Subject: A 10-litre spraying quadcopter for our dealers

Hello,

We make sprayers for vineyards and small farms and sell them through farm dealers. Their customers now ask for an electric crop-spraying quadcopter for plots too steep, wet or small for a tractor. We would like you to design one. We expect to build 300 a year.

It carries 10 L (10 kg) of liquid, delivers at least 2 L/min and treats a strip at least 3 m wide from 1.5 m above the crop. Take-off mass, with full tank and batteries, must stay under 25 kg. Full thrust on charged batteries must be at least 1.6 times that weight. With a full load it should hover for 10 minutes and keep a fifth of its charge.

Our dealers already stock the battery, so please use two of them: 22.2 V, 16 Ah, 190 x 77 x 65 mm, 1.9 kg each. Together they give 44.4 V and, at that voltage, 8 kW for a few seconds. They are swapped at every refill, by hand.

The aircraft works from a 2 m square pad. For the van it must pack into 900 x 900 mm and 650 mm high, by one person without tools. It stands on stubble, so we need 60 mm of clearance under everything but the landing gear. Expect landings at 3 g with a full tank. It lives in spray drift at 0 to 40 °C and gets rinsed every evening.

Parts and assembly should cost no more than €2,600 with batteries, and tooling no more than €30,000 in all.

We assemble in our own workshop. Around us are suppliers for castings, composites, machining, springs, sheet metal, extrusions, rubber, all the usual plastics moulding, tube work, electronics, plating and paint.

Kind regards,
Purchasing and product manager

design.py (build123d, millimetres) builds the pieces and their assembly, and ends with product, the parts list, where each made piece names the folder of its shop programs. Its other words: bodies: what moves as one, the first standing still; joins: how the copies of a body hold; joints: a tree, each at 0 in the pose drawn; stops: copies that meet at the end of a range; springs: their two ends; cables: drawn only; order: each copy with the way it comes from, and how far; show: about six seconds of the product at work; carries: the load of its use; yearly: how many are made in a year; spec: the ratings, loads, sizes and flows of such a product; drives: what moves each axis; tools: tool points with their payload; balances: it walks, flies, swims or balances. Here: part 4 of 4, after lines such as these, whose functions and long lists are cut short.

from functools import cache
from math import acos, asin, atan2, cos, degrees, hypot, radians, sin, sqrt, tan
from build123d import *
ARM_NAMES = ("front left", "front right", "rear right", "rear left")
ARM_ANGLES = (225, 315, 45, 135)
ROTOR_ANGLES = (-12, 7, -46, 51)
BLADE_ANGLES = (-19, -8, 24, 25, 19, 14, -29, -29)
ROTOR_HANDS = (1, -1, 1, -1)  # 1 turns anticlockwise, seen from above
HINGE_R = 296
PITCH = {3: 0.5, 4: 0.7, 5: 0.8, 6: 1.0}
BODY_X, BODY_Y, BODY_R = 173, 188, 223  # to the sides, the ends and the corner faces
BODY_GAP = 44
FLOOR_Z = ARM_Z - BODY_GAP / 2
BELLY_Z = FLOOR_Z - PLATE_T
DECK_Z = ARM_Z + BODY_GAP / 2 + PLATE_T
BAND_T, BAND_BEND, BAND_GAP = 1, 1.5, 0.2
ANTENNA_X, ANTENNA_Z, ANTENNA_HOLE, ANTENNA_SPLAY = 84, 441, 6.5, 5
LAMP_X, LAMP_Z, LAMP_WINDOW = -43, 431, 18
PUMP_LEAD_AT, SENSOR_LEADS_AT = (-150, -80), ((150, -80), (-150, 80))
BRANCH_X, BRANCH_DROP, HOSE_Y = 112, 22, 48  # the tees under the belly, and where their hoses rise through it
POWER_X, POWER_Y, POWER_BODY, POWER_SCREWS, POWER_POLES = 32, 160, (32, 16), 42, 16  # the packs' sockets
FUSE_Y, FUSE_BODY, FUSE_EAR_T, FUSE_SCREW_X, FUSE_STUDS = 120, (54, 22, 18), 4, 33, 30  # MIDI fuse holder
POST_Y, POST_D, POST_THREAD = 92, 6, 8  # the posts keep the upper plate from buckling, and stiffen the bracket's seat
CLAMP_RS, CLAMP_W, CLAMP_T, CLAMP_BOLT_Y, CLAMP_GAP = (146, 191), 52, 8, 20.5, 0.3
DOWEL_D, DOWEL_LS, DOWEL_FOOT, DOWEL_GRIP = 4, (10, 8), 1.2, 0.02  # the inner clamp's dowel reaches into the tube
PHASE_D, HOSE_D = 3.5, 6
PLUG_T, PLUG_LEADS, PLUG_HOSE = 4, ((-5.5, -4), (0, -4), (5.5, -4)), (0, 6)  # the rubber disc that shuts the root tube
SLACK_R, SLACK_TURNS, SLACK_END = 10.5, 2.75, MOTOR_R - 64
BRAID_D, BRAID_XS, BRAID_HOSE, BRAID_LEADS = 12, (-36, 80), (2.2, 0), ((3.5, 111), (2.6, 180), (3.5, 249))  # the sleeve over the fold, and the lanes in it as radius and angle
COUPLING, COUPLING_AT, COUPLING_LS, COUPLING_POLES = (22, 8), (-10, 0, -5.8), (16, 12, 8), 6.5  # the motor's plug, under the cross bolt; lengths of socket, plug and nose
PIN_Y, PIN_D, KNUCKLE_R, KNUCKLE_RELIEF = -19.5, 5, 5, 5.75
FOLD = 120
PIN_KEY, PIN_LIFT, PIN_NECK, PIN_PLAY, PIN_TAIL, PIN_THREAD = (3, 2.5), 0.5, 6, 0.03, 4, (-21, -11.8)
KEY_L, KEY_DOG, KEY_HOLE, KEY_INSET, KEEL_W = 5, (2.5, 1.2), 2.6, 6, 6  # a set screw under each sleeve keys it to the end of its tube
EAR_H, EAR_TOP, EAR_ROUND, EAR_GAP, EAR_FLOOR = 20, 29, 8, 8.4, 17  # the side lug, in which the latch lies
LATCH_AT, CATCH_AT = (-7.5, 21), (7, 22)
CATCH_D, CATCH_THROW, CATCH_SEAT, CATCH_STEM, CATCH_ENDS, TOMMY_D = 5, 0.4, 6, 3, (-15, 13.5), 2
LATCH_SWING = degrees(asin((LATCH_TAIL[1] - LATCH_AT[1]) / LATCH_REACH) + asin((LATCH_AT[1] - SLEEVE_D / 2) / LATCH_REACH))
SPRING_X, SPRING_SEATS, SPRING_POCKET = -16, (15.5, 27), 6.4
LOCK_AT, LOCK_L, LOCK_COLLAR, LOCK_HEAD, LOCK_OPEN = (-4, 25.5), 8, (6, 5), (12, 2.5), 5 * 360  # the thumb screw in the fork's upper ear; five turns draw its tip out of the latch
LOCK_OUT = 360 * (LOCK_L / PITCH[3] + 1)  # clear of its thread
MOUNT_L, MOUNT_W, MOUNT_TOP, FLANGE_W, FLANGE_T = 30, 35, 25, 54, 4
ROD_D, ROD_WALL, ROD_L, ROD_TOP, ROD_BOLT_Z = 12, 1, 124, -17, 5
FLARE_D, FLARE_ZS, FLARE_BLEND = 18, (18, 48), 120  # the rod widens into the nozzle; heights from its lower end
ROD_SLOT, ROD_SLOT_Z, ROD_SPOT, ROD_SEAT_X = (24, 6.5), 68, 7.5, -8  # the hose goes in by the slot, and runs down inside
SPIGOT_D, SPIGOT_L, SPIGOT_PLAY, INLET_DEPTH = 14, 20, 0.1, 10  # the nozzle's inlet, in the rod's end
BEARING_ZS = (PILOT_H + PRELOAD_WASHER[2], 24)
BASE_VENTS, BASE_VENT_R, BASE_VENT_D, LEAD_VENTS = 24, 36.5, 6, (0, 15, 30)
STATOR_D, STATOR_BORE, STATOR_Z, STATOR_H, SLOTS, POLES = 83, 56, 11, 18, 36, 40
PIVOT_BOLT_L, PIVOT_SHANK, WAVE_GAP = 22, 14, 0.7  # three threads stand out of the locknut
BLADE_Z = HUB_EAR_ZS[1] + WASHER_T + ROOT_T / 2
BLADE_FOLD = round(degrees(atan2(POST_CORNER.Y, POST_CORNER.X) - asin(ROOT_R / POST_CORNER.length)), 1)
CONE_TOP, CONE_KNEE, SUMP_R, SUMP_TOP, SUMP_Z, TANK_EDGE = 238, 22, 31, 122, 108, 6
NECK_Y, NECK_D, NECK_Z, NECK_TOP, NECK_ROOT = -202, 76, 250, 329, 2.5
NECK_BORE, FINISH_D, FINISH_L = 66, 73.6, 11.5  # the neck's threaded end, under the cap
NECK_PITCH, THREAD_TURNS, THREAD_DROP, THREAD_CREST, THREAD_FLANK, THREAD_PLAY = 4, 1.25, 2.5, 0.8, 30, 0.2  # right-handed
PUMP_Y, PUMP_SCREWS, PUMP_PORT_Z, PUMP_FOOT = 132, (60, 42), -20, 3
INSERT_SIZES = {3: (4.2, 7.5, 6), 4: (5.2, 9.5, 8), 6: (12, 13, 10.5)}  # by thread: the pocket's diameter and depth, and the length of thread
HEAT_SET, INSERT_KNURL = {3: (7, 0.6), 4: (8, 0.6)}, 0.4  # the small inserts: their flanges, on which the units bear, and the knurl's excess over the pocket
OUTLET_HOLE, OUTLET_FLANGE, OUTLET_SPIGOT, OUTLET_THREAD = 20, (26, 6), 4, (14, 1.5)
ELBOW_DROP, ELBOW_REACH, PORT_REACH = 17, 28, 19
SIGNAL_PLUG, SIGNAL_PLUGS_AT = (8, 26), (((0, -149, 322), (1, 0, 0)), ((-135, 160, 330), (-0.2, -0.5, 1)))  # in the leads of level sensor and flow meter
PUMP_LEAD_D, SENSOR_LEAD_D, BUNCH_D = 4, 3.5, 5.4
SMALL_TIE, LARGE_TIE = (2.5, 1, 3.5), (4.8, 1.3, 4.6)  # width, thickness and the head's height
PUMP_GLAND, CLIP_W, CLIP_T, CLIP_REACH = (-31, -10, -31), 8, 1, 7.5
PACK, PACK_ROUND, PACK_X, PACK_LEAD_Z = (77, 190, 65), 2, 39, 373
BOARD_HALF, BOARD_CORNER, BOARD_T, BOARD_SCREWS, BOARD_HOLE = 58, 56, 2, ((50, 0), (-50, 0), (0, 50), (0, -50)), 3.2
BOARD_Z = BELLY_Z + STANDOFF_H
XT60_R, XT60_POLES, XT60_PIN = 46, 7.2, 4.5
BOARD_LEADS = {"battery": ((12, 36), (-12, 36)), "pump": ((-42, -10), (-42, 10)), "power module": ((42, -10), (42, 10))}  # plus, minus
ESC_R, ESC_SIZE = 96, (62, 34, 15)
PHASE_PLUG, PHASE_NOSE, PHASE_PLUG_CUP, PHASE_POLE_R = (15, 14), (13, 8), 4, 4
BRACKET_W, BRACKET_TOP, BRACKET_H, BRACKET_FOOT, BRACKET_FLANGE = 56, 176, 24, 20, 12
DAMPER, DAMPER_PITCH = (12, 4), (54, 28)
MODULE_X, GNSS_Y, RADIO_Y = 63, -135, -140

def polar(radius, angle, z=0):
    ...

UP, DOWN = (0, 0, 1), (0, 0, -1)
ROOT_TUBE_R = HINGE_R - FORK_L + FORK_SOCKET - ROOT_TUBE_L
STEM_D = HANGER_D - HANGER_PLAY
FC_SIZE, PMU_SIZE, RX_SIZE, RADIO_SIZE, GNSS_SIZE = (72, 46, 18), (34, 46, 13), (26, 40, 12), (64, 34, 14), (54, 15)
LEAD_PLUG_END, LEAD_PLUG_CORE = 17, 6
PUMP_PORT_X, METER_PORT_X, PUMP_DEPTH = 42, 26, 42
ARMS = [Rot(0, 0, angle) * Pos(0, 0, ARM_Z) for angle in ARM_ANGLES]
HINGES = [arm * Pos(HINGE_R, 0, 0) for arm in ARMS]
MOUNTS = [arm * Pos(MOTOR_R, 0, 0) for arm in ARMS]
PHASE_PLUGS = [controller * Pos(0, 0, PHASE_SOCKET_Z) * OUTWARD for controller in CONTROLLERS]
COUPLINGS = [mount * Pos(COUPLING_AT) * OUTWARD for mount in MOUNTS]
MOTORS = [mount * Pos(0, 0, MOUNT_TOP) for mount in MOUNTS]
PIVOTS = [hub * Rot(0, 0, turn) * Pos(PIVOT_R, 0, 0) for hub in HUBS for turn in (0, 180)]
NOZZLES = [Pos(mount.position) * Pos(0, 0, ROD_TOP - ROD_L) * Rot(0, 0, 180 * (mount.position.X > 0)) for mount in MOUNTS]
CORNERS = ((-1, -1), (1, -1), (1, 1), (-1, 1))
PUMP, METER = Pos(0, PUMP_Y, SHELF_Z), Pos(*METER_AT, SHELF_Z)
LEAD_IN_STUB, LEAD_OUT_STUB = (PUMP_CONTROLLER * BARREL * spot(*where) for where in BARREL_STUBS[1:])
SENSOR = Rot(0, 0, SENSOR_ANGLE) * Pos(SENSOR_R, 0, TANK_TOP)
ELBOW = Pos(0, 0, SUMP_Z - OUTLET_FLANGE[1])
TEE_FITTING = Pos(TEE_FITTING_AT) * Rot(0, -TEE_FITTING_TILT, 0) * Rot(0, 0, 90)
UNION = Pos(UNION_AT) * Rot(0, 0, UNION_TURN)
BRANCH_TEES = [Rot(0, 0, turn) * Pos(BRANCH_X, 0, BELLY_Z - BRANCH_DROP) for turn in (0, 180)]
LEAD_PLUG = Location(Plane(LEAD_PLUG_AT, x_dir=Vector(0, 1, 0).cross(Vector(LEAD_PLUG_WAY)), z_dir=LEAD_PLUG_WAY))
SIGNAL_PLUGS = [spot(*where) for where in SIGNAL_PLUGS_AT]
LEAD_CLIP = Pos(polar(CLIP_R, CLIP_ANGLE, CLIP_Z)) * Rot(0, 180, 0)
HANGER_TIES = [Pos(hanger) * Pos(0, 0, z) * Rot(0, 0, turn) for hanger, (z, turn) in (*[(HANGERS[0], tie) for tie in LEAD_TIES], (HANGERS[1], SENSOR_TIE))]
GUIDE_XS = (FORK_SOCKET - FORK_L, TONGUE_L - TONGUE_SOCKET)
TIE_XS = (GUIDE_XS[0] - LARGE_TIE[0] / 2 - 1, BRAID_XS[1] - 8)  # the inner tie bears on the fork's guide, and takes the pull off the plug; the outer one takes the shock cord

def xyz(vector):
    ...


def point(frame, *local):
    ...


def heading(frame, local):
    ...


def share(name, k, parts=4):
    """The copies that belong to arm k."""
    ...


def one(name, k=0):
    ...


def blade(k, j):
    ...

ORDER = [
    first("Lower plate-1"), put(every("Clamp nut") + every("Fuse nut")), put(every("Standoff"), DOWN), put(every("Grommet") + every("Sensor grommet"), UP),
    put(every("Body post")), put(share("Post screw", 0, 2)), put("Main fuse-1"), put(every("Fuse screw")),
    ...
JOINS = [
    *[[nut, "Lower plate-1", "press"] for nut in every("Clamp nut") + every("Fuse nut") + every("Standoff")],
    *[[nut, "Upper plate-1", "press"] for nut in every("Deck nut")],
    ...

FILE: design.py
for k, (sx, sy) in enumerate(CORNERS):
    skid = one("Skid", sx < 0)
    JOINS += [
        *[[half, one("Root tube", k), "clamp"] for half in share("Arm clamp", k) + share("Arm clamp cap", k)],
        *[[one(dowel, k), clamp, "press"] for dowel, clamp in zip(("Arm dowel", "Clamp dowel"), share("Arm clamp", k))],
        *[[one(half, k), skid, "clamp"] for half in ("Leg saddle", "Leg cap")],
        *[[grommet, one("Motor base", k), "snap"] for grommet in share("Lead grommet", k)],
        *[[ring, one("Motor base", k), how] for ring, how in zip(share("Bearing outer ring", k), ("glue", "press"))],  # both go in with retaining compound for 150 C
        *[[ring, one("Motor shaft", k), "press"] for ring in share("Bearing inner ring", k)],
        *[[one(a, k), one(b, k), how] for a, b, how in (
            ("Hinge fork", "Root tube", "clamp"), ("Hinge tongue", "Arm tube", "clamp"), ("Motor mount", "Arm tube", "clamp"), ("Motor mount", "Rod bush", "clamp"),
            ("Leg saddle", "Hanger", "clamp"), ("Rod bush", "Drop rod", "press"), ("Phase plug", "Speed controller", "press"), ("Motor lead plug", "Harness socket", "press"),
            ("Collar", "Root tube", "press"), ("Tube grommet", "Root tube", "press"), ("Hinge bush", "Hinge tongue", "press"), ("Drag washer", "Hinge tongue", "glue"),
            ("Latch pin", "Hinge fork", "press"), ("Stator core", "Motor base", "glue"), ("Magnet ring", "Motor yoke", "glue"), ("Motor yoke", "Motor bell", "glue"), ("Motor shaft", "Motor bell", "press"))]]

ARM_PIECES = (
    "Hinge tongue", "Tongue screw", "Tongue key screw", "Hinge bush", "Drag washer", "Catch pin", "Catch nut", "Arm tube", "Motor mount", "Jaw screw", "Cross bolt", "Cross nut",
    "Motor screw", "Motor base", "Lead grommet", "Stator core", "Stator winding", "Bearing outer ring", "Preload washer", "Drop rod", "Rod bush", "Rod bolt", "Rod nut",
    "Rod screw", "Nozzle body", "Valve knob", "Valve diaphragm", "Valve spring", "Nozzle cap", "Fan tip", "Harness socket", "Motor lead plug")
ROTOR_PIECES = (
    "Motor bell", "Motor yoke", "Magnet ring", "Motor shaft", "Bearing inner ring", "Bearing spacer", "Shaft washer", "Shaft screw", "Hub", "Hub screw", "Hub strap",
    "Pivot sleeve", "Friction washer", "Pivot spring", "Pivot bolt", "Pivot nut")


def stowed(k):
    """The hub across its arm, and both blades laid back along the arm."""
    name = ARM_NAMES[k]
    across = (ARM_ANGLES[k] + 90 - ROTOR_ANGLES[k]) % 360
    return {f"{name} rotor": across, f"{name} blade 1": 90 - BLADE_ANGLES[2 * k], f"{name} blade 2": -90 - BLADE_ANGLES[2 * k + 1]}


def blade_ends(k, j):
    return [side * BLADE_FOLD - BLADE_ANGLES[2 * k + j] for side in (-1, 1)]


BODIES = {"frame": ["Lower plate-1"], "pump rotor": ["Pump rotor-1"], "filler cap": ["Filler cap-1", "Cap gasket-1", "Vent valve-1"]}
JOINTS = [
    {"name": "pump", "type": "hinge", "on": "frame", "moves": "pump rotor", "at": point(PUMP, 0, 0, -PUMP_DEPTH), "axis": UP},
    {"name": "filler cap", "type": "screw", "on": "frame", "moves": "filler cap", "at": [0, NECK_Y, NECK_TOP], "axis": UP, "pitch": NECK_PITCH,
     "range": [0, 360 * THREAD_TURNS], "comes_out": True, "holds_by": ["Cap gasket-1", "Tank-1"]}]
STOPS, SPRINGS = [], []
DRIVES = [{"joint": "pump", "by": ["Pump-1", "Pump rotor-1"], "rated": 0.12, "peak": 0.25, "speed": 18000}]
for k, name in enumerate(ARM_NAMES):
    arm, lock, latch, rotor, fold = (f"{name} {part}" for part in ("arm", "lock", "latch", "rotor", "fold"))
    BODIES |= {
        arm: [copy for piece in ARM_PIECES for copy in share(piece, k)] + [share(piece, k)[1] for piece in ("Cable guide", "Harness tie")],
        lock: [one("Lock screw", k)],
        latch: [one("Latch", k)],
        rotor: [copy for piece in ROTOR_PIECES for copy in share(piece, k)], **{f"{name} blade {j + 1}": [blade(k, j)] for j in range(2)}}
    JOINTS += [
        {"name": lock, "type": "screw", "on": "frame", "moves": lock, "at": point(HINGES[k], *LOCK_AT, EAR_H / 2), "axis": UP, "pitch": PITCH[3],
         "range": [0, LOCK_OUT], "comes_out": True, "holds_by": [one("Lock screw", k), one("Hinge fork", k)]},
        {"name": latch, "type": "hinge", "on": "frame", "moves": latch, "at": point(HINGES[k], *LATCH_AT), "axis": UP, "range": [0, round(LATCH_SWING, 1)], "after": {lock: LOCK_OPEN}},
        {"name": fold, "type": "hinge", "on": "frame", "moves": arm, "at": point(HINGES[k], 0, PIN_Y), "axis": DOWN, "range": [0, FOLD],
         "holds_by": [one("Latch", k), one("Catch pin", k)], "after": {lock: LOCK_OPEN, latch: round(LATCH_SWING, 1), **stowed(k), **stowed(k - 1)}},
        {"name": rotor, "type": "hinge", "on": arm, "moves": rotor, "at": point(MOTORS[k], 0, 0, BEARING_ZS[1]), "axis": UP},
        *[{"name": f"{name} blade {j + 1}", "type": "hinge", "on": rotor, "moves": f"{name} blade {j + 1}", "at": point(PIVOTS[2 * k + j], 0, 0, BLADE_Z), "axis": UP,
           "range": blade_ends(k, j), "holds_by": [share("Friction washer", k)[2 * j + 1], blade(k, j)]} for j in range(2)]]
    STOPS += [{"joint": f"{name} blade {j + 1}", "at": end, "between": [blade(k, j), one("Hub", k)]} for j in range(2) for end in blade_ends(k, j)]
    STOPS += [{"joint": fold, "at": end, "between": [one("Hinge tongue", k), one("Hinge fork", k)]} for end in (0, FOLD)]
    STOPS += [{"joint": latch, "at": end, "between": [one("Latch", k), one("Hinge fork", k)]} for end in (0, round(LATCH_SWING, 1))]
    SPRINGS += [{"copy": one("Latch spring", k), "from": ["frame", point(HINGES[k], SPRING_X, SPRING_SEATS[0])], "to": [latch, point(HINGES[k], SPRING_X, SPRING_SEATS[1])]}]
    DRIVES += [{"joint": rotor, "by": [one("Stator core", k), one("Magnet ring", k)], "rated": 2.5, "peak": 4.3, "speed": 25000}]  # 45 A at 0.095 N m/A

WORLD = Pos()
OUT, IN, FORE, AFT = (1, 0, 0), (-1, 0, 0), (0, -1, 0), (0, 1, 0)
BLACK, RED, HOSE = "black rubber", "red rubber", "clear"


def stations(frame, *pairs, body="frame"):
    return [[body, point(frame, *where), heading(frame, way)] for where, way in pairs]


def cable(diameter, finish, *runs):
    return {"d": diameter, "finish": finish, "through": [station for run in runs for station in run]}


def over_fold(k, y=0, z=0):
    """A lane in the braided sleeve, through both guides."""
    inner, outer = ([((x, y, z), OUT) for x in xs] for xs in ((BRAID_XS[0], GUIDE_XS[0] + 4), (GUIDE_XS[1] - 4, BRAID_XS[1])))
    return stations(HINGES[k], *inner) + stations(HINGES[k], *outer, body=f"{ARM_NAMES[k]} arm")


def along_arm(k, angle, braided):
    """A lane through root tube and hinge. In the arm tube it opens into a coil with 55 mm of slack, of which the fold draws out 45 at most."""
    lane = lambda x, radius, turn: Vector(x, radius * cos(radians(turn)), radius * sin(radians(turn)))
    start, steps = HINGE_R + BRAID_XS[1], round(4 * SLACK_TURNS)

    def coiled(quarter):
        spread = sin(radians(90 * min(quarter / 4, 1))) ** 2
        radius, turn = (near + (far - near) * spread for near, far in zip(braided, (SLACK_R, angle - 90)))
        return lane(start + (SLACK_END - start) * quarter / steps, radius, turn - 90 * quarter)

    coil = [(coiled(i), (coiled(i + 0.01) - coiled(i - 0.01)).normalized() + Vector(OUT) * (i == steps)) for i in range(1, steps + 1)]
    root = stations(ARMS[k], (lane(CLAMP_RS[1], 6, angle - 45), OUT))
    return root + over_fold(k, *tuple(lane(0, *braided))[1:]) + stations(ARMS[k], *coil, body=f"{ARM_NAMES[k]} arm")


BOARD_TOP, ESC_TOP, MODULE_PORT_Z = BOARD_Z + BOARD_T, FLOOR_Z + ESC_SIZE[2], DECK_Z + BRACKET_H + 8
PORT_Z = DECK_Z + BRACKET_H + DAMPER[1] + FC_SIZE[2] / 2
FC_FACE, PLUG_TOP = FC_SIZE[1] / 2, BOARD_Z + BOARD_T + 17


def arm_cables(k):
    (sx, sy), arm, flat = CORNERS[k], f"{ARM_NAMES[k]} arm", Rot(0, 0, ARM_ANGLES[k])
    through_grommet = lambda hole: stations(ARMS[k], *[((x, *hole), OUT) for x in (ROOT_TUBE_R - 1, ROOT_TUBE_R + PLUG_T + 1)])
    phases = []
    for vent, lane, braided, pole, hole, side in zip(LEAD_VENTS, (235, 270, 305), BRAID_LEADS, (180, 270, 0), PLUG_LEADS, (-1, 0, 1)):
        y = side * COUPLING_POLES
        pins = stations(PHASE_PLUGS[k], *[(polar(PHASE_POLE_R, pole, z), UP) for z in (PHASE_PLUG[1] - PHASE_PLUG_CUP, PHASE_PLUG[1])])
        socket, plug = (stations(COUPLINGS[k], ((y, 0, z), UP), body=arm) for z in (-COUPLING_LS[0], COUPLING_LS[1]))
        loop = stations(MOUNTS[k], ((MOUNT_L / 2 + 6, 0.7 * y + vent / 5, -7), (1, vent / 60, 0.2)), body=arm)
        motor = stations(MOTORS[k], (polar(BASE_VENT_R, vent, -12), UP), (polar(BASE_VENT_R, vent, STATOR_Z - 3.5), UP), body=arm)
        phases += [cable(PHASE_D, BLACK, pins, through_grommet(hole), along_arm(k, lane, braided), socket), cable(PHASE_D, BLACK, plug, loop, motor)]
    braid = cable(BRAID_D, "black fabric", over_fold(k))
    shock_cord = cable(  # from the outer tie to the cross bolt; it pulls with 5 to 7 N, and so draws the harness back out of the joint as the arm opens
        2, "black fabric", stations(HINGES[k], ((TIE_XS[1] + LARGE_TIE[0] / 2 + 1, 0, BRAID_D / 2 + LARGE_TIE[2] - 1), OUT), ((BRAID_XS[1] + 28, 0, 11), OUT), ((BRAID_XS[1] + 56, 0, 0), OUT), body=arm),
        stations(MOUNTS[k], ((-1.5, 0, 0), OUT), body=arm))
    supply = [
        cable(4, colour, stations(flat, ((XT60_R, y, PLUG_TOP), UP), ((XT60_R + 14, y, PLUG_TOP + 15), OUT), ((XT60_R + 28, y, PLUG_TOP), DOWN), ((XT60_R + 28, y, ESC_TOP), DOWN)))
        for colour, y in ((RED, XT60_POLES / 2), (BLACK, -XT60_POLES / 2))]
    signal = cable(2, "white rubber", stations(WORLD, ((sx * 44, sy * 61, ESC_TOP), UP), ((sx * 42, sy * 60, DECK_Z + 8), UP), ((sx * 24, sy * FC_FACE, PORT_Z), (0, -sy, 0))))
    hose = cable(
        HOSE_D, HOSE, stations(WORLD, *[((sx * BRANCH_X, sy * y, BELLY_Z - BRANCH_DROP), (0, sy, 0)) for y in (PORT_REACH - 8, PORT_REACH + 8)]),
        stations(WORLD, *[((sx * BRANCH_X, sy * HOSE_Y, z), UP) for z in (BELLY_Z - 1, FLOOR_Z + 2)]),
        stations(ARMS[k], ((114, -22 * sx * sy, 5), (0.1, sx * sy, 0.2))), through_grommet(PLUG_HOSE), along_arm(k, 90, BRAID_HOSE), stations(MOUNTS[k], ((0, 0, 7), OUT), body=arm),
        stations(Pos(MOUNTS[k].position), ((sx * 35, sy * 14, -22), (0, -sy * 0.4, -1)), ((sx * 20, sy * 2, -52), (-sx * 0.85, -sy * 0.2, -1)), body=arm),
        stations(NOZZLES[k], ((ROD_WALL - ROD_D / 2, 0, ROD_SLOT_Z), (0.55, 0, -1)), *[((0, 0, z), DOWN) for z in (FLARE_ZS[1], SPIGOT_L - INLET_DEPTH)], body=arm))
    return [*phases, *supply, signal, hose, braid, shock_cord]


def battery_cables(side):
    """From a pack to its plug; from the socket's outer pole to the board, and from its inner pole to the fuse."""
    back, outer, inner, top = PACK[1] / 2, side * (POWER_X + POWER_POLES / 2), side * (POWER_X - POWER_POLES / 2), FLOOR_Z + 11
    leads = [
        cable(6.5, RED if pole > 0 else BLACK, stations(WORLD, ((x, back, PACK_LEAD_Z), AFT), ((x, POWER_Y - 22, FLOOR_Z - 47), AFT), ((x, POWER_Y, FLOOR_Z - 25), UP)))
        for pole in (1, -1) for x in [side * POWER_X + pole * POWER_POLES / 2]]
    pad, stud = BOARD_LEADS["battery"][side < 0], side * FUSE_STUDS / 2
    feed = stations(WORLD, ((outer, POWER_Y, top), UP), ((outer * 0.95, POWER_Y - 24, 443), FORE), ((pad[0], pad[1] + 26, 443), FORE), ((*pad, BOARD_TOP), DOWN))
    link = stations(
        WORLD, ((inner, POWER_Y, top), UP), ((inner, POWER_Y, FLOOR_Z + FUSE_BODY[2]), UP),
        (((inner + stud) / 2, (POWER_Y + FUSE_Y) / 2, FLOOR_Z + FUSE_BODY[2] + 20), (stud - inner, FUSE_Y - POWER_Y, 0)), ((stud, FUSE_Y, FLOOR_Z + FUSE_BODY[2]), DOWN))
    return [*leads, cable(6.5, RED if side > 0 else BLACK, feed), cable(6.5, RED, link)]


def pump_lead(colour, lane, start):
    """Through the left grommet and the ties on the hanger to the red plug, and from there to the pump's controller."""
    bunch = Vector(lane / 2, 0.7 if lane else -1.4)
    gx, gy, _ = Vector(PUMP_LEAD_AT) + bunch  # sealed in with silicone
    tied = [((tie * Pos((STEM_D + BUNCH_D) / 2, 0)).position + bunch, DOWN) for tie in HANGER_TIES[:2]]
    upper = stations(
        WORLD, ((-126 + lane, -48 - lane, 445), (-0.7, -0.7, 0)), ((gx, gy, FLOOR_Z + 8), DOWN), ((gx, gy, BELLY_Z - 4), DOWN),
        ((-160 + lane, -106, 378), (0, -1, -0.6)), ((-143, -122 + lane, 369), (1, -0.4, -0.35)), *tied, ((-130 + lane, -143, 324), (-0.5, -0.9, -0.5)))
    lower = stations(WORLD, ((-155 + lane / 2, -130 + lane / 2, 239), (0.05, 0.9, -0.65))) + stations(LEAD_IN_STUB, ((*tuple(bunch)[:2], 0), DOWN))
    ends = [stations(LEAD_PLUG, ((-lane, 0, way * LEAD_PLUG_CORE), UP)) for way in (-1, 1)]
    return [cable(2.4, colour, start, upper, stations(LEAD_PLUG, ((-lane, 0, -LEAD_PLUG_END), UP)), ends[0]), cable(2.4, colour, ends[1], stations(LEAD_PLUG, ((-lane, 0, LEAD_PLUG_END), UP)), lower)]


# Supply: two 22.2 V packs in series, with a 150 A fuse between them, give one rail of 44.4 V, 50.4 V when charged: 63 A in loaded hover, 180 A for seconds.
#   It runs through two anti-spark plugs (the hard stop) and 8 AWG leads to the board, which is varnished.
#   Every unit on the rail is a 14S type: 60 V steady, 85 V in a surge. The board's diode conducts from 56.7 V and clamps under 83 V; its capacitors bear 100 V.
#   Each rotor: 80 A field-oriented speed controller, set to 45 A and a soft start, on an XT60 with 12 AWG leads; the arm's three leads plug into its lid,
#     and the motor plugs into them in the tube's open end. Throttle from the flight controller. No brake or encoder. 3,000 rpm and 1.9 N m carry a quarter of the full aircraft; 4,170 rpm give 114 N.
#   Pump: its controller, 44.4 V and 1.5 A from a fused outlet of the board; throttle from the flight controller; three-core lead to the motor, clipped to the tank.
#   5 V, 3 A from the power module, on a second fused outlet: flight controller, and from its ports receiver, satellite antenna, radio, lamp, flow meter and level sensor.
#   Liquid: strainer, 10 mm hose, pump, flow meter, 8 mm hose, a tee, two branch tees, and a 6 mm hose through each arm to its nozzle: 2.36 L/min at 3 bar.
#     Every joint is outside the body; each 6 mm hose crosses it unbroken, gripped where it enters and where it leaves.
#   The tank comes away at the red plug, the two signal plugs and the hose tee.
CABLES = [
    *[run for k in range(4) for run in arm_cables(k)],
    *battery_cables(1), *battery_cables(-1),
    *[cable(2.4, colour, stations(WORLD, ((x, y, BOARD_TOP), UP), ((MODULE_X - 8 + y / 3, -24, 455), (0.4, -1, 0.6)), ((MODULE_X + y / 3, -40, 476), UP), ((MODULE_X + y / 3, -PMU_SIZE[1] / 2, MODULE_PORT_Z), AFT)))
      for colour, (x, y) in zip((RED, BLACK), BOARD_LEADS["power module"])],
    *[run for colour, lane, (x, y) in zip((RED, BLACK), (2.6, 0), BOARD_LEADS["pump"])
      for run in pump_lead(colour, lane, stations(WORLD, ((x, y, BOARD_TOP), UP), ((x - 24, y / 3 - 8, 445), (-1, -0.3, 0))))],
    *pump_lead(BLACK, -2.6, stations(WORLD, ((-6, FC_FACE, PORT_Z), AFT), ((-12, 42, 470), DOWN), ((-66, 2, 447), (-1, -0.6, 0)))),
    cable(PUMP_LEAD_D, BLACK, stations(LEAD_OUT_STUB, ((0, 0, 0), UP)),
          stations(WORLD, ((-88, -82, 159), (0.55, 0.6, -0.6)), ((-68, -42, 135), (0.35, 0.9, -0.35)), ((-50, 22, 120), (0.1, 1, 0.05))),
          stations(LEAD_CLIP, *[((CLIP_REACH, side * CLIP_W / 2, PUMP_LEAD_D / 2 + CLIP_T), AFT) for side in (-1, 1)]),
          stations(WORLD, ((-56, 100, 166), (0.05, 0.5, 1))), stations(PUMP, (PUMP_GLAND, OUT))),
    cable(4, BLACK, stations(WORLD, ((MODULE_X - PMU_SIZE[0] / 2, 0, MODULE_PORT_Z), IN), ((FC_SIZE[0] / 2, 0, MODULE_PORT_Z), IN))),
    cable(3, BLACK, stations(WORLD, ((RX_SIZE[0] / 2 - MODULE_X, 0, MODULE_PORT_Z), OUT), ((-FC_SIZE[0] / 2, 0, MODULE_PORT_Z), OUT))),
    cable(3.5, BLACK, stations(WORLD, ((0, GNSS_Y + GNSS_SIZE[0] / 2, DECK_Z + 5), AFT), ((0, -FC_FACE, PORT_Z), AFT))),
    cable(3, BLACK, stations(WORLD, ((12, RADIO_Y + RADIO_SIZE[1] / 2, FLOOR_Z + 7), AFT), ((12, -68, DECK_Z), (0, 0.4, 1)), ((12, -FC_FACE, PORT_Z), AFT))),
    cable(2.5, BLACK, stations(WORLD, ((LAMP_X, BAND_T + 8 - BODY_Y, LAMP_Z), AFT), ((-20, -105, 436), (0.2, 1, 0.1)), ((-12, -64, DECK_Z + 4), (0, 0.4, 1)), ((-12, -FC_FACE, PORT_Z), AFT))),
    *[cable(2, BLACK, stations(WORLD, ((side * ANTENNA_X, 8 - BODY_Y, ANTENNA_Z), AFT), ((side * RADIO_SIZE[0] / 2, RADIO_Y, FLOOR_Z + 7), (-side, 0, 0)))) for side in (1, -1)],
    cable(SENSOR_LEAD_D, BLACK, stations(SENSOR, ((12, 0, 1.5), (0, 0.6, 0.8))), stations(WORLD, ((-70, -149, 322), OUT)), stations(SIGNAL_PLUGS[0], ((0, 0, -SIGNAL_PLUG[1] / 2), UP))),

    cable(SENSOR_LEAD_D, BLACK, stations(SIGNAL_PLUGS[0], ((0, 0, SIGNAL_PLUG[1] / 2), UP)), stations(WORLD, ((47, -149, 322), OUT), ((105, -140, 327), (1, 0.3, 0.3))),
          stations(HANGER_TIES[2], (((STEM_D + SENSOR_LEAD_D) / 2, 0, 0), UP)), stations(
        WORLD, ((135, -118, 367), (0.8, 0.6, 0.9)), ((150, -98, 381), (0.3, 1, 0.5)),
        ((*SENSOR_LEADS_AT[0], BELLY_Z - 4), UP), ((*SENSOR_LEADS_AT[0], FLOOR_Z + 8), UP), ((126, -48, 445), (-0.7, 0.7, 0)), ((60, 6, 448), (-1, 0.6, 0)), ((14, 44, 470), UP), ((12, FC_FACE, PORT_Z), FORE))),
    cable(SENSOR_LEAD_D, BLACK, stations(METER, ((0, 0, -30), DOWN), ((-12, 26, -48), (-0.3, 1, 0)), ((-28, 48, 10), UP)), stations(SIGNAL_PLUGS[1], ((0, 0, -SIGNAL_PLUG[1] / 2), UP))),
    cable(SENSOR_LEAD_D, BLACK, stations(SIGNAL_PLUGS[1], ((0, 0, SIGNAL_PLUG[1] / 2), UP)), stations(
        WORLD, ((*SENSOR_LEADS_AT[1], BELLY_Z - 6), UP), ((*SENSOR_LEADS_AT[1], FLOOR_Z + 8), UP), ((-122, 46, 445), (0.8, -0.6, 0)),
        ((-76, 26, 445), OUT), ((-46, 38, 458), (1, 0.3, 0.6)), ((-16, 48, 476), (0.5, 0, 1)), ((-13, FC_FACE, PORT_Z), FORE))),
    cable(10, HOSE, stations(ELBOW, ((ELBOW_REACH - 12, 0, -ELBOW_DROP), OUT), ((ELBOW_REACH + 6, 0, -ELBOW_DROP), OUT)),
          stations(WORLD, ((98, 25, 103), (0.75, 0.6, 0.3)), ((120, 70, 118), (0.1, 1, 0.3)), ((106, 126, 170), (-0.3, 0.3, 1))), stations(PUMP, ((PUMP_PORT_X + 6, 0, PUMP_PORT_Z), IN), ((PUMP_PORT_X - 12, 0, PUMP_PORT_Z), IN))),
    cable(8, HOSE, stations(PUMP, ((12 - PUMP_PORT_X, 0, PUMP_PORT_Z), IN)), stations(METER, ((METER_PORT_X - 12, 0, PUMP_PORT_Z), IN))),
    cable(8, HOSE, stations(METER, ((12 - METER_PORT_X, 0, PUMP_PORT_Z), IN), ((-METER_PORT_X - 4, 0, PUMP_PORT_Z), IN)),
          stations(WORLD, ((-165, 130, 262), UP), ((-158, 112, 336), (0.2, -0.8, 0.6)), ((-112, 0, 356), FORE)), stations(TEE_FITTING, ((PORT_REACH + 8, 0, 0), IN), ((PORT_REACH - 9, 0, 0), IN))),
    cable(8, HOSE, stations(TEE_FITTING, ((0, 0, PORT_REACH - 9), UP), ((0, 0, PORT_REACH + 3), UP)),
          stations(WORLD, ((-145, -72, 386), (-0.3, 1, 0)), ((-157, -27, 386), AFT)), stations(BRANCH_TEES[1], ((PORT_REACH, 0, 0), IN), ((PORT_REACH - 9, 0, 0), IN))),
    cable(8, HOSE, stations(TEE_FITTING, ((9 - PORT_REACH, 0, 0), IN), ((-PORT_REACH - 3, 0, 0), IN)),
          stations(WORLD, ((-80, -151, 358), OUT), ((0, -156, 356), OUT), ((68, -151, 360), OUT)), stations(UNION, ((PORT_REACH + 3, 0, 0), IN), ((PORT_REACH - 9, 0, 0), IN))),
    cable(8, HOSE, stations(UNION, ((9 - PORT_REACH, 0, 0), IN), ((-PORT_REACH - 3, 0, 0), IN)),
          stations(WORLD, ((156, -27, 381), (0, 1, 0.25))), stations(BRANCH_TEES[0], ((PORT_REACH, 0, 0), IN), ((PORT_REACH - 9, 0, 0), IN))),
]


def made(folder, material, finish, **more):
    return {"folder": folder, "material": material, "finish": finish, **more}


def unit(name, finish, material, grams, **more):
    return {"bought": name, "finish": finish, "material": material, "grams": grams, **more}


def thread(male, size, start, end, pitch=None):
    return {"male": male, "d": size, "pitch": pitch or PITCH[size], "from": xyz(start), "to": xyz(end)}


ALLOY, SHEET, ANODISED, PLASTIC = "aluminium 6061-T6", "aluminium 5052-H32", "#151617 anodised", "#151617 plastic"
DRAWN_TUBE = SHEET  # it takes the bends as supplied, and needs no heat treatment
STAINLESS, DARK_SCREW = {"finish": "stainless steel"}, {"finish": "blackened steel", "material": "stainless steel"}  # black-oxide A2, for the spray
NOZZLE, STATOR, PUMP_UNIT = "anti-drip nozzle with 6 mm push-in inlet and fan tip 110-015", "wound stator 8318, 36 slots, 100 rpm/V, 44.4 V 2 kW", "diaphragm pump with brushless motor 44 V 40 W, 3.5 L/min"
ELBOW_UNIT, TEE_UNIT, UNION_UNIT, LAMP_UNIT = "push-in swivel elbow 10 mm, M14x1.5, with O-ring and strainer", "push-in tee 8 mm", "push-in union 8 mm", "status lamp module 5 V"
BLADE_UNIT, STRAP_UNIT = "folding blade 30 x 9.5 inch, carbon laminate with bonded steel bush, in balanced pairs", "lashing strap 25 x 600 mm with cam buckle"

PIECES = {
    "Lower plate": made("lower_plate", ALLOY, ANODISED),
    "Upper plate": made("upper_plate", ALLOY, ANODISED),
    "Front band": made("front_band", SHEET, ANODISED),
    "Rear band": made("rear_band", SHEET, ANODISED),
    "Canopy": made("canopy", "ABS", "#e4ebee paint"),
    "Arm clamp": made("arm_clamp", ALLOY, ANODISED),
    "Arm clamp cap": made("arm_clamp_cap", ALLOY, ANODISED),
    "Body post": made("body_post", ALLOY, "aluminium", threads=[thread(False, 3, (0, 0, end), (0, 0, abs(end - POST_THREAD))) for end in (0, BODY_GAP)]),
    "Bracket": made("bracket", SHEET, ANODISED),
    "Root tube": made("root_tube", ALLOY, ANODISED),
    "Tube grommet": made("tube_grommet", "rubber EPDM", BLACK),
    "Collar": made("collar", "rubber EPDM", BLACK),
    "Hinge fork": made("hinge_fork", ALLOY, ANODISED),
    "Hinge tongue": made("hinge_tongue", "aluminium 7075-T73", ANODISED),
    "Hinge bush": made("hinge_bush", "phosphor bronze", "bronze"),
    "Hinge pin": made("hinge_pin", "stainless steel 420", "blackened steel", threads=[thread(True, PIN_TAIL, *[(0, 0, z) for z in PIN_THREAD])]),
    "Cable guide": made("cable_guide", "acetal (POM)", PLASTIC),
    "Latch": made("latch", "aluminium 7075-T6", ANODISED),
    "Catch pin": made("catch_pin", "stainless steel 420", "blackened steel", threads=[thread(True, CATCH_STEM, (0, 0, CATCH_ENDS[0]), (0, 0, 1 - EAR_H / 2))]),
    "Latch spring": made("latch_spring", "stainless steel 304", "stainless steel"),
    "Arm tube": made("arm_tube", ALLOY, ANODISED),
    "Motor mount": made("motor_mount", ALLOY, ANODISED),
    "Motor base": made("motor_base", ALLOY, ANODISED),
    "Bearing spacer": made("bearing_spacer", ALLOY, "aluminium"),
    "Motor bell": made("motor_bell", ALLOY, ANODISED),
    "Motor yoke": made("motor_yoke", "mild steel S235", "#151617 paint"),
    "Motor shaft": made("motor_shaft", "stainless steel 420", "stainless steel"),
    "Hub": made("hub", ALLOY, ANODISED),
    "Hub strap": made("hub_strap", ALLOY, ANODISED),
    "Pivot sleeve": made("pivot_sleeve", "stainless steel 303", "stainless steel"),
    "Drop rod": made("drop_rod", ALLOY, ANODISED),
    "Rod bush": made("rod_bush", "rubber EPDM", BLACK),
    "Skid": made("skid", DRAWN_TUBE, ANODISED),
    "Skid ring": made("skid_ring", "rubber EPDM", BLACK),
    "Leg saddle": made("leg_saddle", ALLOY, ANODISED),
    "Leg cap": made("leg_cap", ALLOY, ANODISED),
    "Crossbar": made("crossbar", ALLOY, ANODISED),
    "Tee half": made("tee_half", "PA6-GF30", PLASTIC),
    "Tee half mirrored": made("tee_half_mirrored", "PA6-GF30", PLASTIC),
    "Tank": made("tank", "HDPE", "#c3d0bd plastic"),
    "Filler cap": made("filler_cap", "PP", "#dfe3f0 plastic"),
    "Cap gasket": made("cap_gasket", "rubber EPDM", BLACK),
    "Hanger": made("hanger", ALLOY, "aluminium"),  # clear anodised
    "Outlet bush": made("outlet_bush", "HDPE", PLASTIC),
    "Battery bay": made("battery_bay", SHEET, "aluminium"),
    "Pack pad": made("pack_pad", "foam", "black foam"),
    "Distribution board": made("distribution_board", "FR4", "black plastic"),
    **{name: {"bought": standard, **look} for standard, look, names in (
        ("ISO7380 M3x6", STAINLESS, ("Canopy screw", "Post screw", "Sensor screw", "Clip screw", "Socket screw", "Board screw", "Bracket screw")),
        ("ISO4762 M4x6", DARK_SCREW, ("Rod screw",)),
        ("ISO7380 M3x30", DARK_SCREW, ("Tee bolt",)),
        ("ISO4762 M3x20", STAINLESS, ("Jaw screw",)),
        ("ISO4762 M3x30", STAINLESS, ("Rod bolt",)),
        ("ISO4762 M3x40", STAINLESS, ("Cross bolt",)),
        ("ISO7380 M4x6", STAINLESS, ("Bay screw",)),
        ("ISO7380 M4x8", STAINLESS, ("Deck screw", "Fuse screw")),
        ("ISO7380 M4x10", STAINLESS, ("Saddle screw", "Branch screw")),
        ("ISO7380 M5x10", STAINLESS, ("Shaft screw",)),
        ("ISO4762 M3x10", STAINLESS, ("Hub screw", "Meter screw", "Controller screw")),
        ("ISO4762 M4x10", STAINLESS, ("Motor screw", "Pump screw", "Fork screw", "Tongue screw")),
        ("ISO4762 M4x20", DARK_SCREW, ("Leg screw", "Hanger bolt")),
        ("ISO4762 M4x45", STAINLESS, ("Clamp bolt",)),
        ("ISO10511 M3", STAINLESS, ("Cross nut", "Rod nut", "Tee nut", "Loop nut")),
        ("ISO10511 M3", DARK_SCREW, ("Catch nut",)),
        ("ISO10511 M4", DARK_SCREW, ("Hanger nut", "Hinge nut", "Pivot nut")),
        ("ISO7089 M3", STAINLESS, ("Meter washer", "Controller washer")),
        ("ISO7089 M4", STAINLESS, ("Pump washer",)),
        ("ISO4035 M6x0.75", STAINLESS, ("Antenna nut",)),
        *[(f"ISO2338 {DOWEL_D}x{length}", STAINLESS, (name,)) for length, name in zip(DOWEL_LS, ("Arm dowel", "Clamp dowel"))],
        (f"ISO2338 {DOWEL_D}x{EAR_H}", DARK_SCREW, ("Latch pin",)),
        ("CLINCH M3", {}, ("Deck nut",)),
        ("CLINCH M4", {}, ("Clamp nut", "Bay nut", "Fuse nut")),
        ("STANDOFF M3x8", {}, ("Standoff",)),
        ("STUD M3x10", STAINLESS, ("Loop stud",)),
        ("NYLON M8", {"finish": PLASTIC}, ("Friction washer",)),
        ("DIN137 M8", STAINLESS, ("Pivot spring",)),
        ("BEARING 6901", {}, ("Bearing outer ring", "Bearing inner ring"))) for name in names},
    "Insert M6": unit("closed-end knurled mould-in insert M6, 12 x 13", "brass", "brass", 10, threads=[thread(False, 6, (0, 0, 0), (0, 0, -INSERT_SIZES[6][2]))]),
    **{f"Insert M{size}": unit(f"flanged knurled heat-set insert M{size}, {body + INSERT_KNURL:g} x {length}", "brass", "brass", grams, threads=[thread(False, size, (0, 0, 0), (0, 0, -length))])
       for size, grams in ((3, 0.5), (4, 0.7)) for body, _, length in [INSERT_SIZES[size]]},
    **{f"Blade {hand}": unit(f"{hand} {BLADE_UNIT}", "#4a5054 plastic", "carbon fibre", 48) for hand in ("anticlockwise", "clockwise")},
    "Pivot bolt": unit(
        "shanked blade bolt M4 x 22, class 10.9, zinc flake", "blackened steel", "alloy steel 42CrMo4", 2.6, threads=[thread(True, 4, (0, 0, -PIVOT_SHANK), (0, 0, -PIVOT_BOLT_L))]),
    "Preload washer": unit("bearing preload wave washer 23.5 x 20, 2 high, 40 N at 1", "stainless steel", "stainless spring steel 301", 0.3),
    "Drag spring": unit("stack of four disc springs DIN 2093 A8, 8 x 4.2 x 0.4, in two pairs: 2 high, 420 N at 1.7", "blackened steel", "stainless spring steel 301", 0.5),
    "Drag washer": unit("hard fibre washer 10 x 7.2 x 1", PLASTIC, "phenolic laminate", 0.1),
    **{name: unit("dog-point set screw ISO 4028 M4 x 5", "blackened steel", "stainless steel", 0.3, threads=[thread(True, 4, (0, 0, 0), (0, 0, KEY_DOG[1] - KEY_L))])
       for name in ("Fork key screw", "Tongue key screw")},
    "Lock screw": unit("high knurled thumb screw M3 x 8, head 12", "stainless steel", "stainless steel", 3.8, threads=[thread(True, 3, (0, 0, 0), (0, 0, -LOCK_L))]),
    "Shaft washer": unit("large washer ISO 7093 M5", "stainless steel", "stainless steel", 1.5),
    "Grommet": unit("grommet 6 x 9", BLACK, "rubber EPDM", 0.4),
    "Sensor grommet": unit("grommet 3.5 x 6", BLACK, "rubber EPDM", 0.2),
    "Lead grommet": unit("grommet 3.5 x 6", BLACK, "rubber EPDM", 0.2),
    "Harness tie": unit("cable tie 4.8 mm", PLASTIC, "PA6", 0.5),
    **{name: unit("cable tie 2.5 mm", PLASTIC, "PA6", 0.2) for name in ("Lead tie", "Sensor tie")},
    "Lead clip": unit("P-clip for 4 mm cable", PLASTIC, "PA6", 0.3),
    "Footman loop": unit("footman loop for 25 mm webbing, holes 44 apart", "stainless steel", "stainless steel", 7),
    "Canopy seal": unit("self-adhesive EPDM sponge strip 3.2 x 3.2", "black foam", "foam", 3),
    "Damper": unit("self-adhesive gel vibration pad 12 x 4", BLACK, "silicone", 0.5),
    "Stator core": unit(STATOR, "steel", "steel", 190),
    "Stator winding": unit(STATOR, "copper", "copper", 90),
    "Magnet ring": unit("neodymium magnet ring, 40 poles", "nickel", "neodymium", 55),
    "Nozzle body": unit(NOZZLE, PLASTIC, "PP", 16, threads=[thread(False, 4, (-SPIGOT_D / 2, 0, ROD_BOLT_Z), (ROD_SEAT_X + 7, 0, ROD_BOLT_Z))]),
    "Valve knob": unit(NOZZLE, PLASTIC, "PP", 9),
    "Valve diaphragm": unit(NOZZLE, BLACK, "rubber FKM", 1),
    "Valve spring": unit(NOZZLE, "stainless steel", "stainless steel", 1),
    "Nozzle cap": unit(NOZZLE, "#12a765 plastic", "acetal (POM)", 8),
    "Fan tip": unit(NOZZLE, "#12a765 plastic", "acetal (POM)", 3),
    "Vent valve": unit("umbrella vent valve 12 mm", "#dfe3f0 plastic", "silicone", 0.2),
    "Outlet elbow": unit(ELBOW_UNIT, PLASTIC, "PBT-GF30", 20, threads=[thread(True, OUTLET_THREAD[0], (0, 0, 9), (0, 0, 0), OUTLET_THREAD[1])]),
    "Strainer": unit(ELBOW_UNIT, "stainless steel", "stainless steel", 3),
    "Elbow collet": unit(ELBOW_UNIT, "#2436b0 plastic", "acetal (POM)", 1),
    "Pump": unit(PUMP_UNIT, PLASTIC, "PA6-GF30", 230),
    "Pump rotor": unit(PUMP_UNIT, ANODISED, "aluminium", 60),
    "Flow meter": unit("turbine flow meter 5 V, 0.3 to 6 L/min", "white plastic", "acetal (POM)", 30),
    "Pump controller": unit("potted pump speed controller 14S 60 V 5 A", PLASTIC, "ABS", 25),
    "Level sensor": unit("capacitive level sensor 5 V", PLASTIC, "ABS", 10),
    "Lead plug": unit("three-pole bullet plug 15 A", "#b3202c plastic", "PA6", 5),
    "Signal plug": unit("sealed keyed three-pole plug pair 8 mm, 2 A", PLASTIC, "PA6", 3),
    "Hose tee": unit(TEE_UNIT, PLASTIC, "PBT-GF30", 12),
    "Tee collet": unit(TEE_UNIT, "#2436b0 plastic", "acetal (POM)", 0.5),
    "Hose union": unit(UNION_UNIT, PLASTIC, "PBT-GF30", 8),
    "Union collet": unit(UNION_UNIT, "#2436b0 plastic", "acetal (POM)", 0.5),
    "Branch tee": unit("push-in reducing tee 6-8-6 mm with M4 foot", PLASTIC, "PBT-GF30", 13, threads=[thread(False, 4, (0, 0, BRANCH_DROP), (0, 0, BRANCH_DROP - 10))]),
    "Battery": unit("lithium polymer pack 6S 22.2 V 16000 mAh with protection and thermistor", "#c9d2c6 plastic", "PVC", 1900),
    "Battery strap": unit(STRAP_UNIT, "black fabric", "fabric", 14),
    "Strap buckle": unit(STRAP_UNIT, PLASTIC, "acetal (POM)", 12),
    "Battery socket": unit("two-pole panel socket with 8 mm pins, 110 A, 180 A peak", PLASTIC, "PA6", 26, threads=[thread(False, 3, (x, 0, 0), (x, 0, 5)) for x in (POWER_SCREWS / 2, -POWER_SCREWS / 2)]),
    "Battery plug": unit("two-pole anti-spark plug with 8 mm pins, 110 A, 180 A peak", PLASTIC, "PA6", 22),
    "Main fuse": unit("MIDI fuse 150 A 58 V in its closed holder", PLASTIC, "PA6", 40),
    "Motor socket": unit("XT60 board socket 30 A, 60 A peak", "#e8b21c plastic", "PA6", 3.5),
    "Motor plug": unit("XT60 plug 30 A, 60 A peak", "#e8b21c plastic", "PA6", 3.5),
    "Phase plug": unit("round three-pole keyed plug with 3.5 mm pins, 30 A, 60 A peak", PLASTIC, "PA6", 5),
    "Harness socket": unit("flat three-pole keyed socket for 3.5 mm pins, 30 A, 60 A peak", PLASTIC, "PA6", 4.5),
    "Motor lead plug": unit("flat three-pole keyed plug with 3.5 mm pins, 30 A, 60 A peak", PLASTIC, "PA6", 4.5),
    "Speed controller": unit("potted field-oriented speed controller 14S 60 V 80 A with keyed motor socket", ANODISED, "aluminium", 78),
    "Flight controller": unit("flight controller 5 V with two inertial units and barometer", "#4b4f55 paint", "aluminium", 85),
    "Power module": unit("power module 14S 60 V to 5 V 3 A", ANODISED, "aluminium", 30),
    "Receiver": unit("2.4 GHz receiver, 10 channels, 5 V", PLASTIC, "ABS", 14),
    "Satellite antenna": unit("satellite antenna with compass 5 V", PLASTIC, "ABS", 40),
    "Data radio": unit("2.4 GHz data radio 5 V", PLASTIC, "ABS", 28),
    "Lamp case": unit(LAMP_UNIT, PLASTIC, "ABS", 6),
    "Lamp lens": unit(LAMP_UNIT, "white plastic", "PC", 0.2),
    "Antenna": unit("2.4 GHz whip antenna with bulkhead stub", PLASTIC, "ABS", 16, threads=[thread(True, 6, (0, 0, 0), (0, 8, 0), 0.75)]),
}

SPIN = 1800
product = {
    "name": "Crop-spraying quadcopter, 10 L",
    "yearly": 300,
    "pieces": PIECES,
    "bodies": BODIES,
    "joins": JOINS,
    "joints": JOINTS,
    "stops": STOPS,
    "springs": SPRINGS,
    "drives": DRIVES,
    "balances": True,
    "tools": [{"on": "Tank-1", "at": [0, 0, CONE_TOP], "payload_kg": 10}],
    "carries": [{"on": ["Tank-1"], "newtons": 100}],
    "cables": CABLES,
    "order": ORDER,
    "show": [
        {"move": {"pump": SPIN, **{f"{name} rotor": hand * SPIN for name, hand in zip(ARM_NAMES, ROTOR_HANDS)}}, "seconds": 3, "steady": True},
        {"move": {f"{name} rotor": hand * SPIN + stowed(k)[f"{name} rotor"] - 360 * (hand < 0) for k, (name, hand) in enumerate(zip(ARM_NAMES, ROTOR_HANDS))}, "seconds": 0.6},
        {"move": {joint: angle for k in range(4) for joint, angle in stowed(k).items() if "blade" in joint}, "seconds": 0.8},
        {"move": {f"{name} lock": LOCK_OPEN for name in ARM_NAMES}, "seconds": 1},
        {"move": {f"{name} latch": round(LATCH_SWING, 1) for name in ARM_NAMES}, "seconds": 0.3},
        {"move": {f"{name} fold": FOLD for name in ARM_NAMES}, "seconds": 1.5},
    ],
    "spec": {
        "grams": 12900,
        "volts": 44.4,
        "watts": 8000,  # for seconds; 2,800 in loaded hover
        "flows": [{"of": "water", "bar": 0.03, "in": [0, NECK_Y, NECK_TOP - FINISH_L], "out": point(ELBOW, ELBOW_REACH - 2, 0, -ELBOW_DROP)}],
    },
}
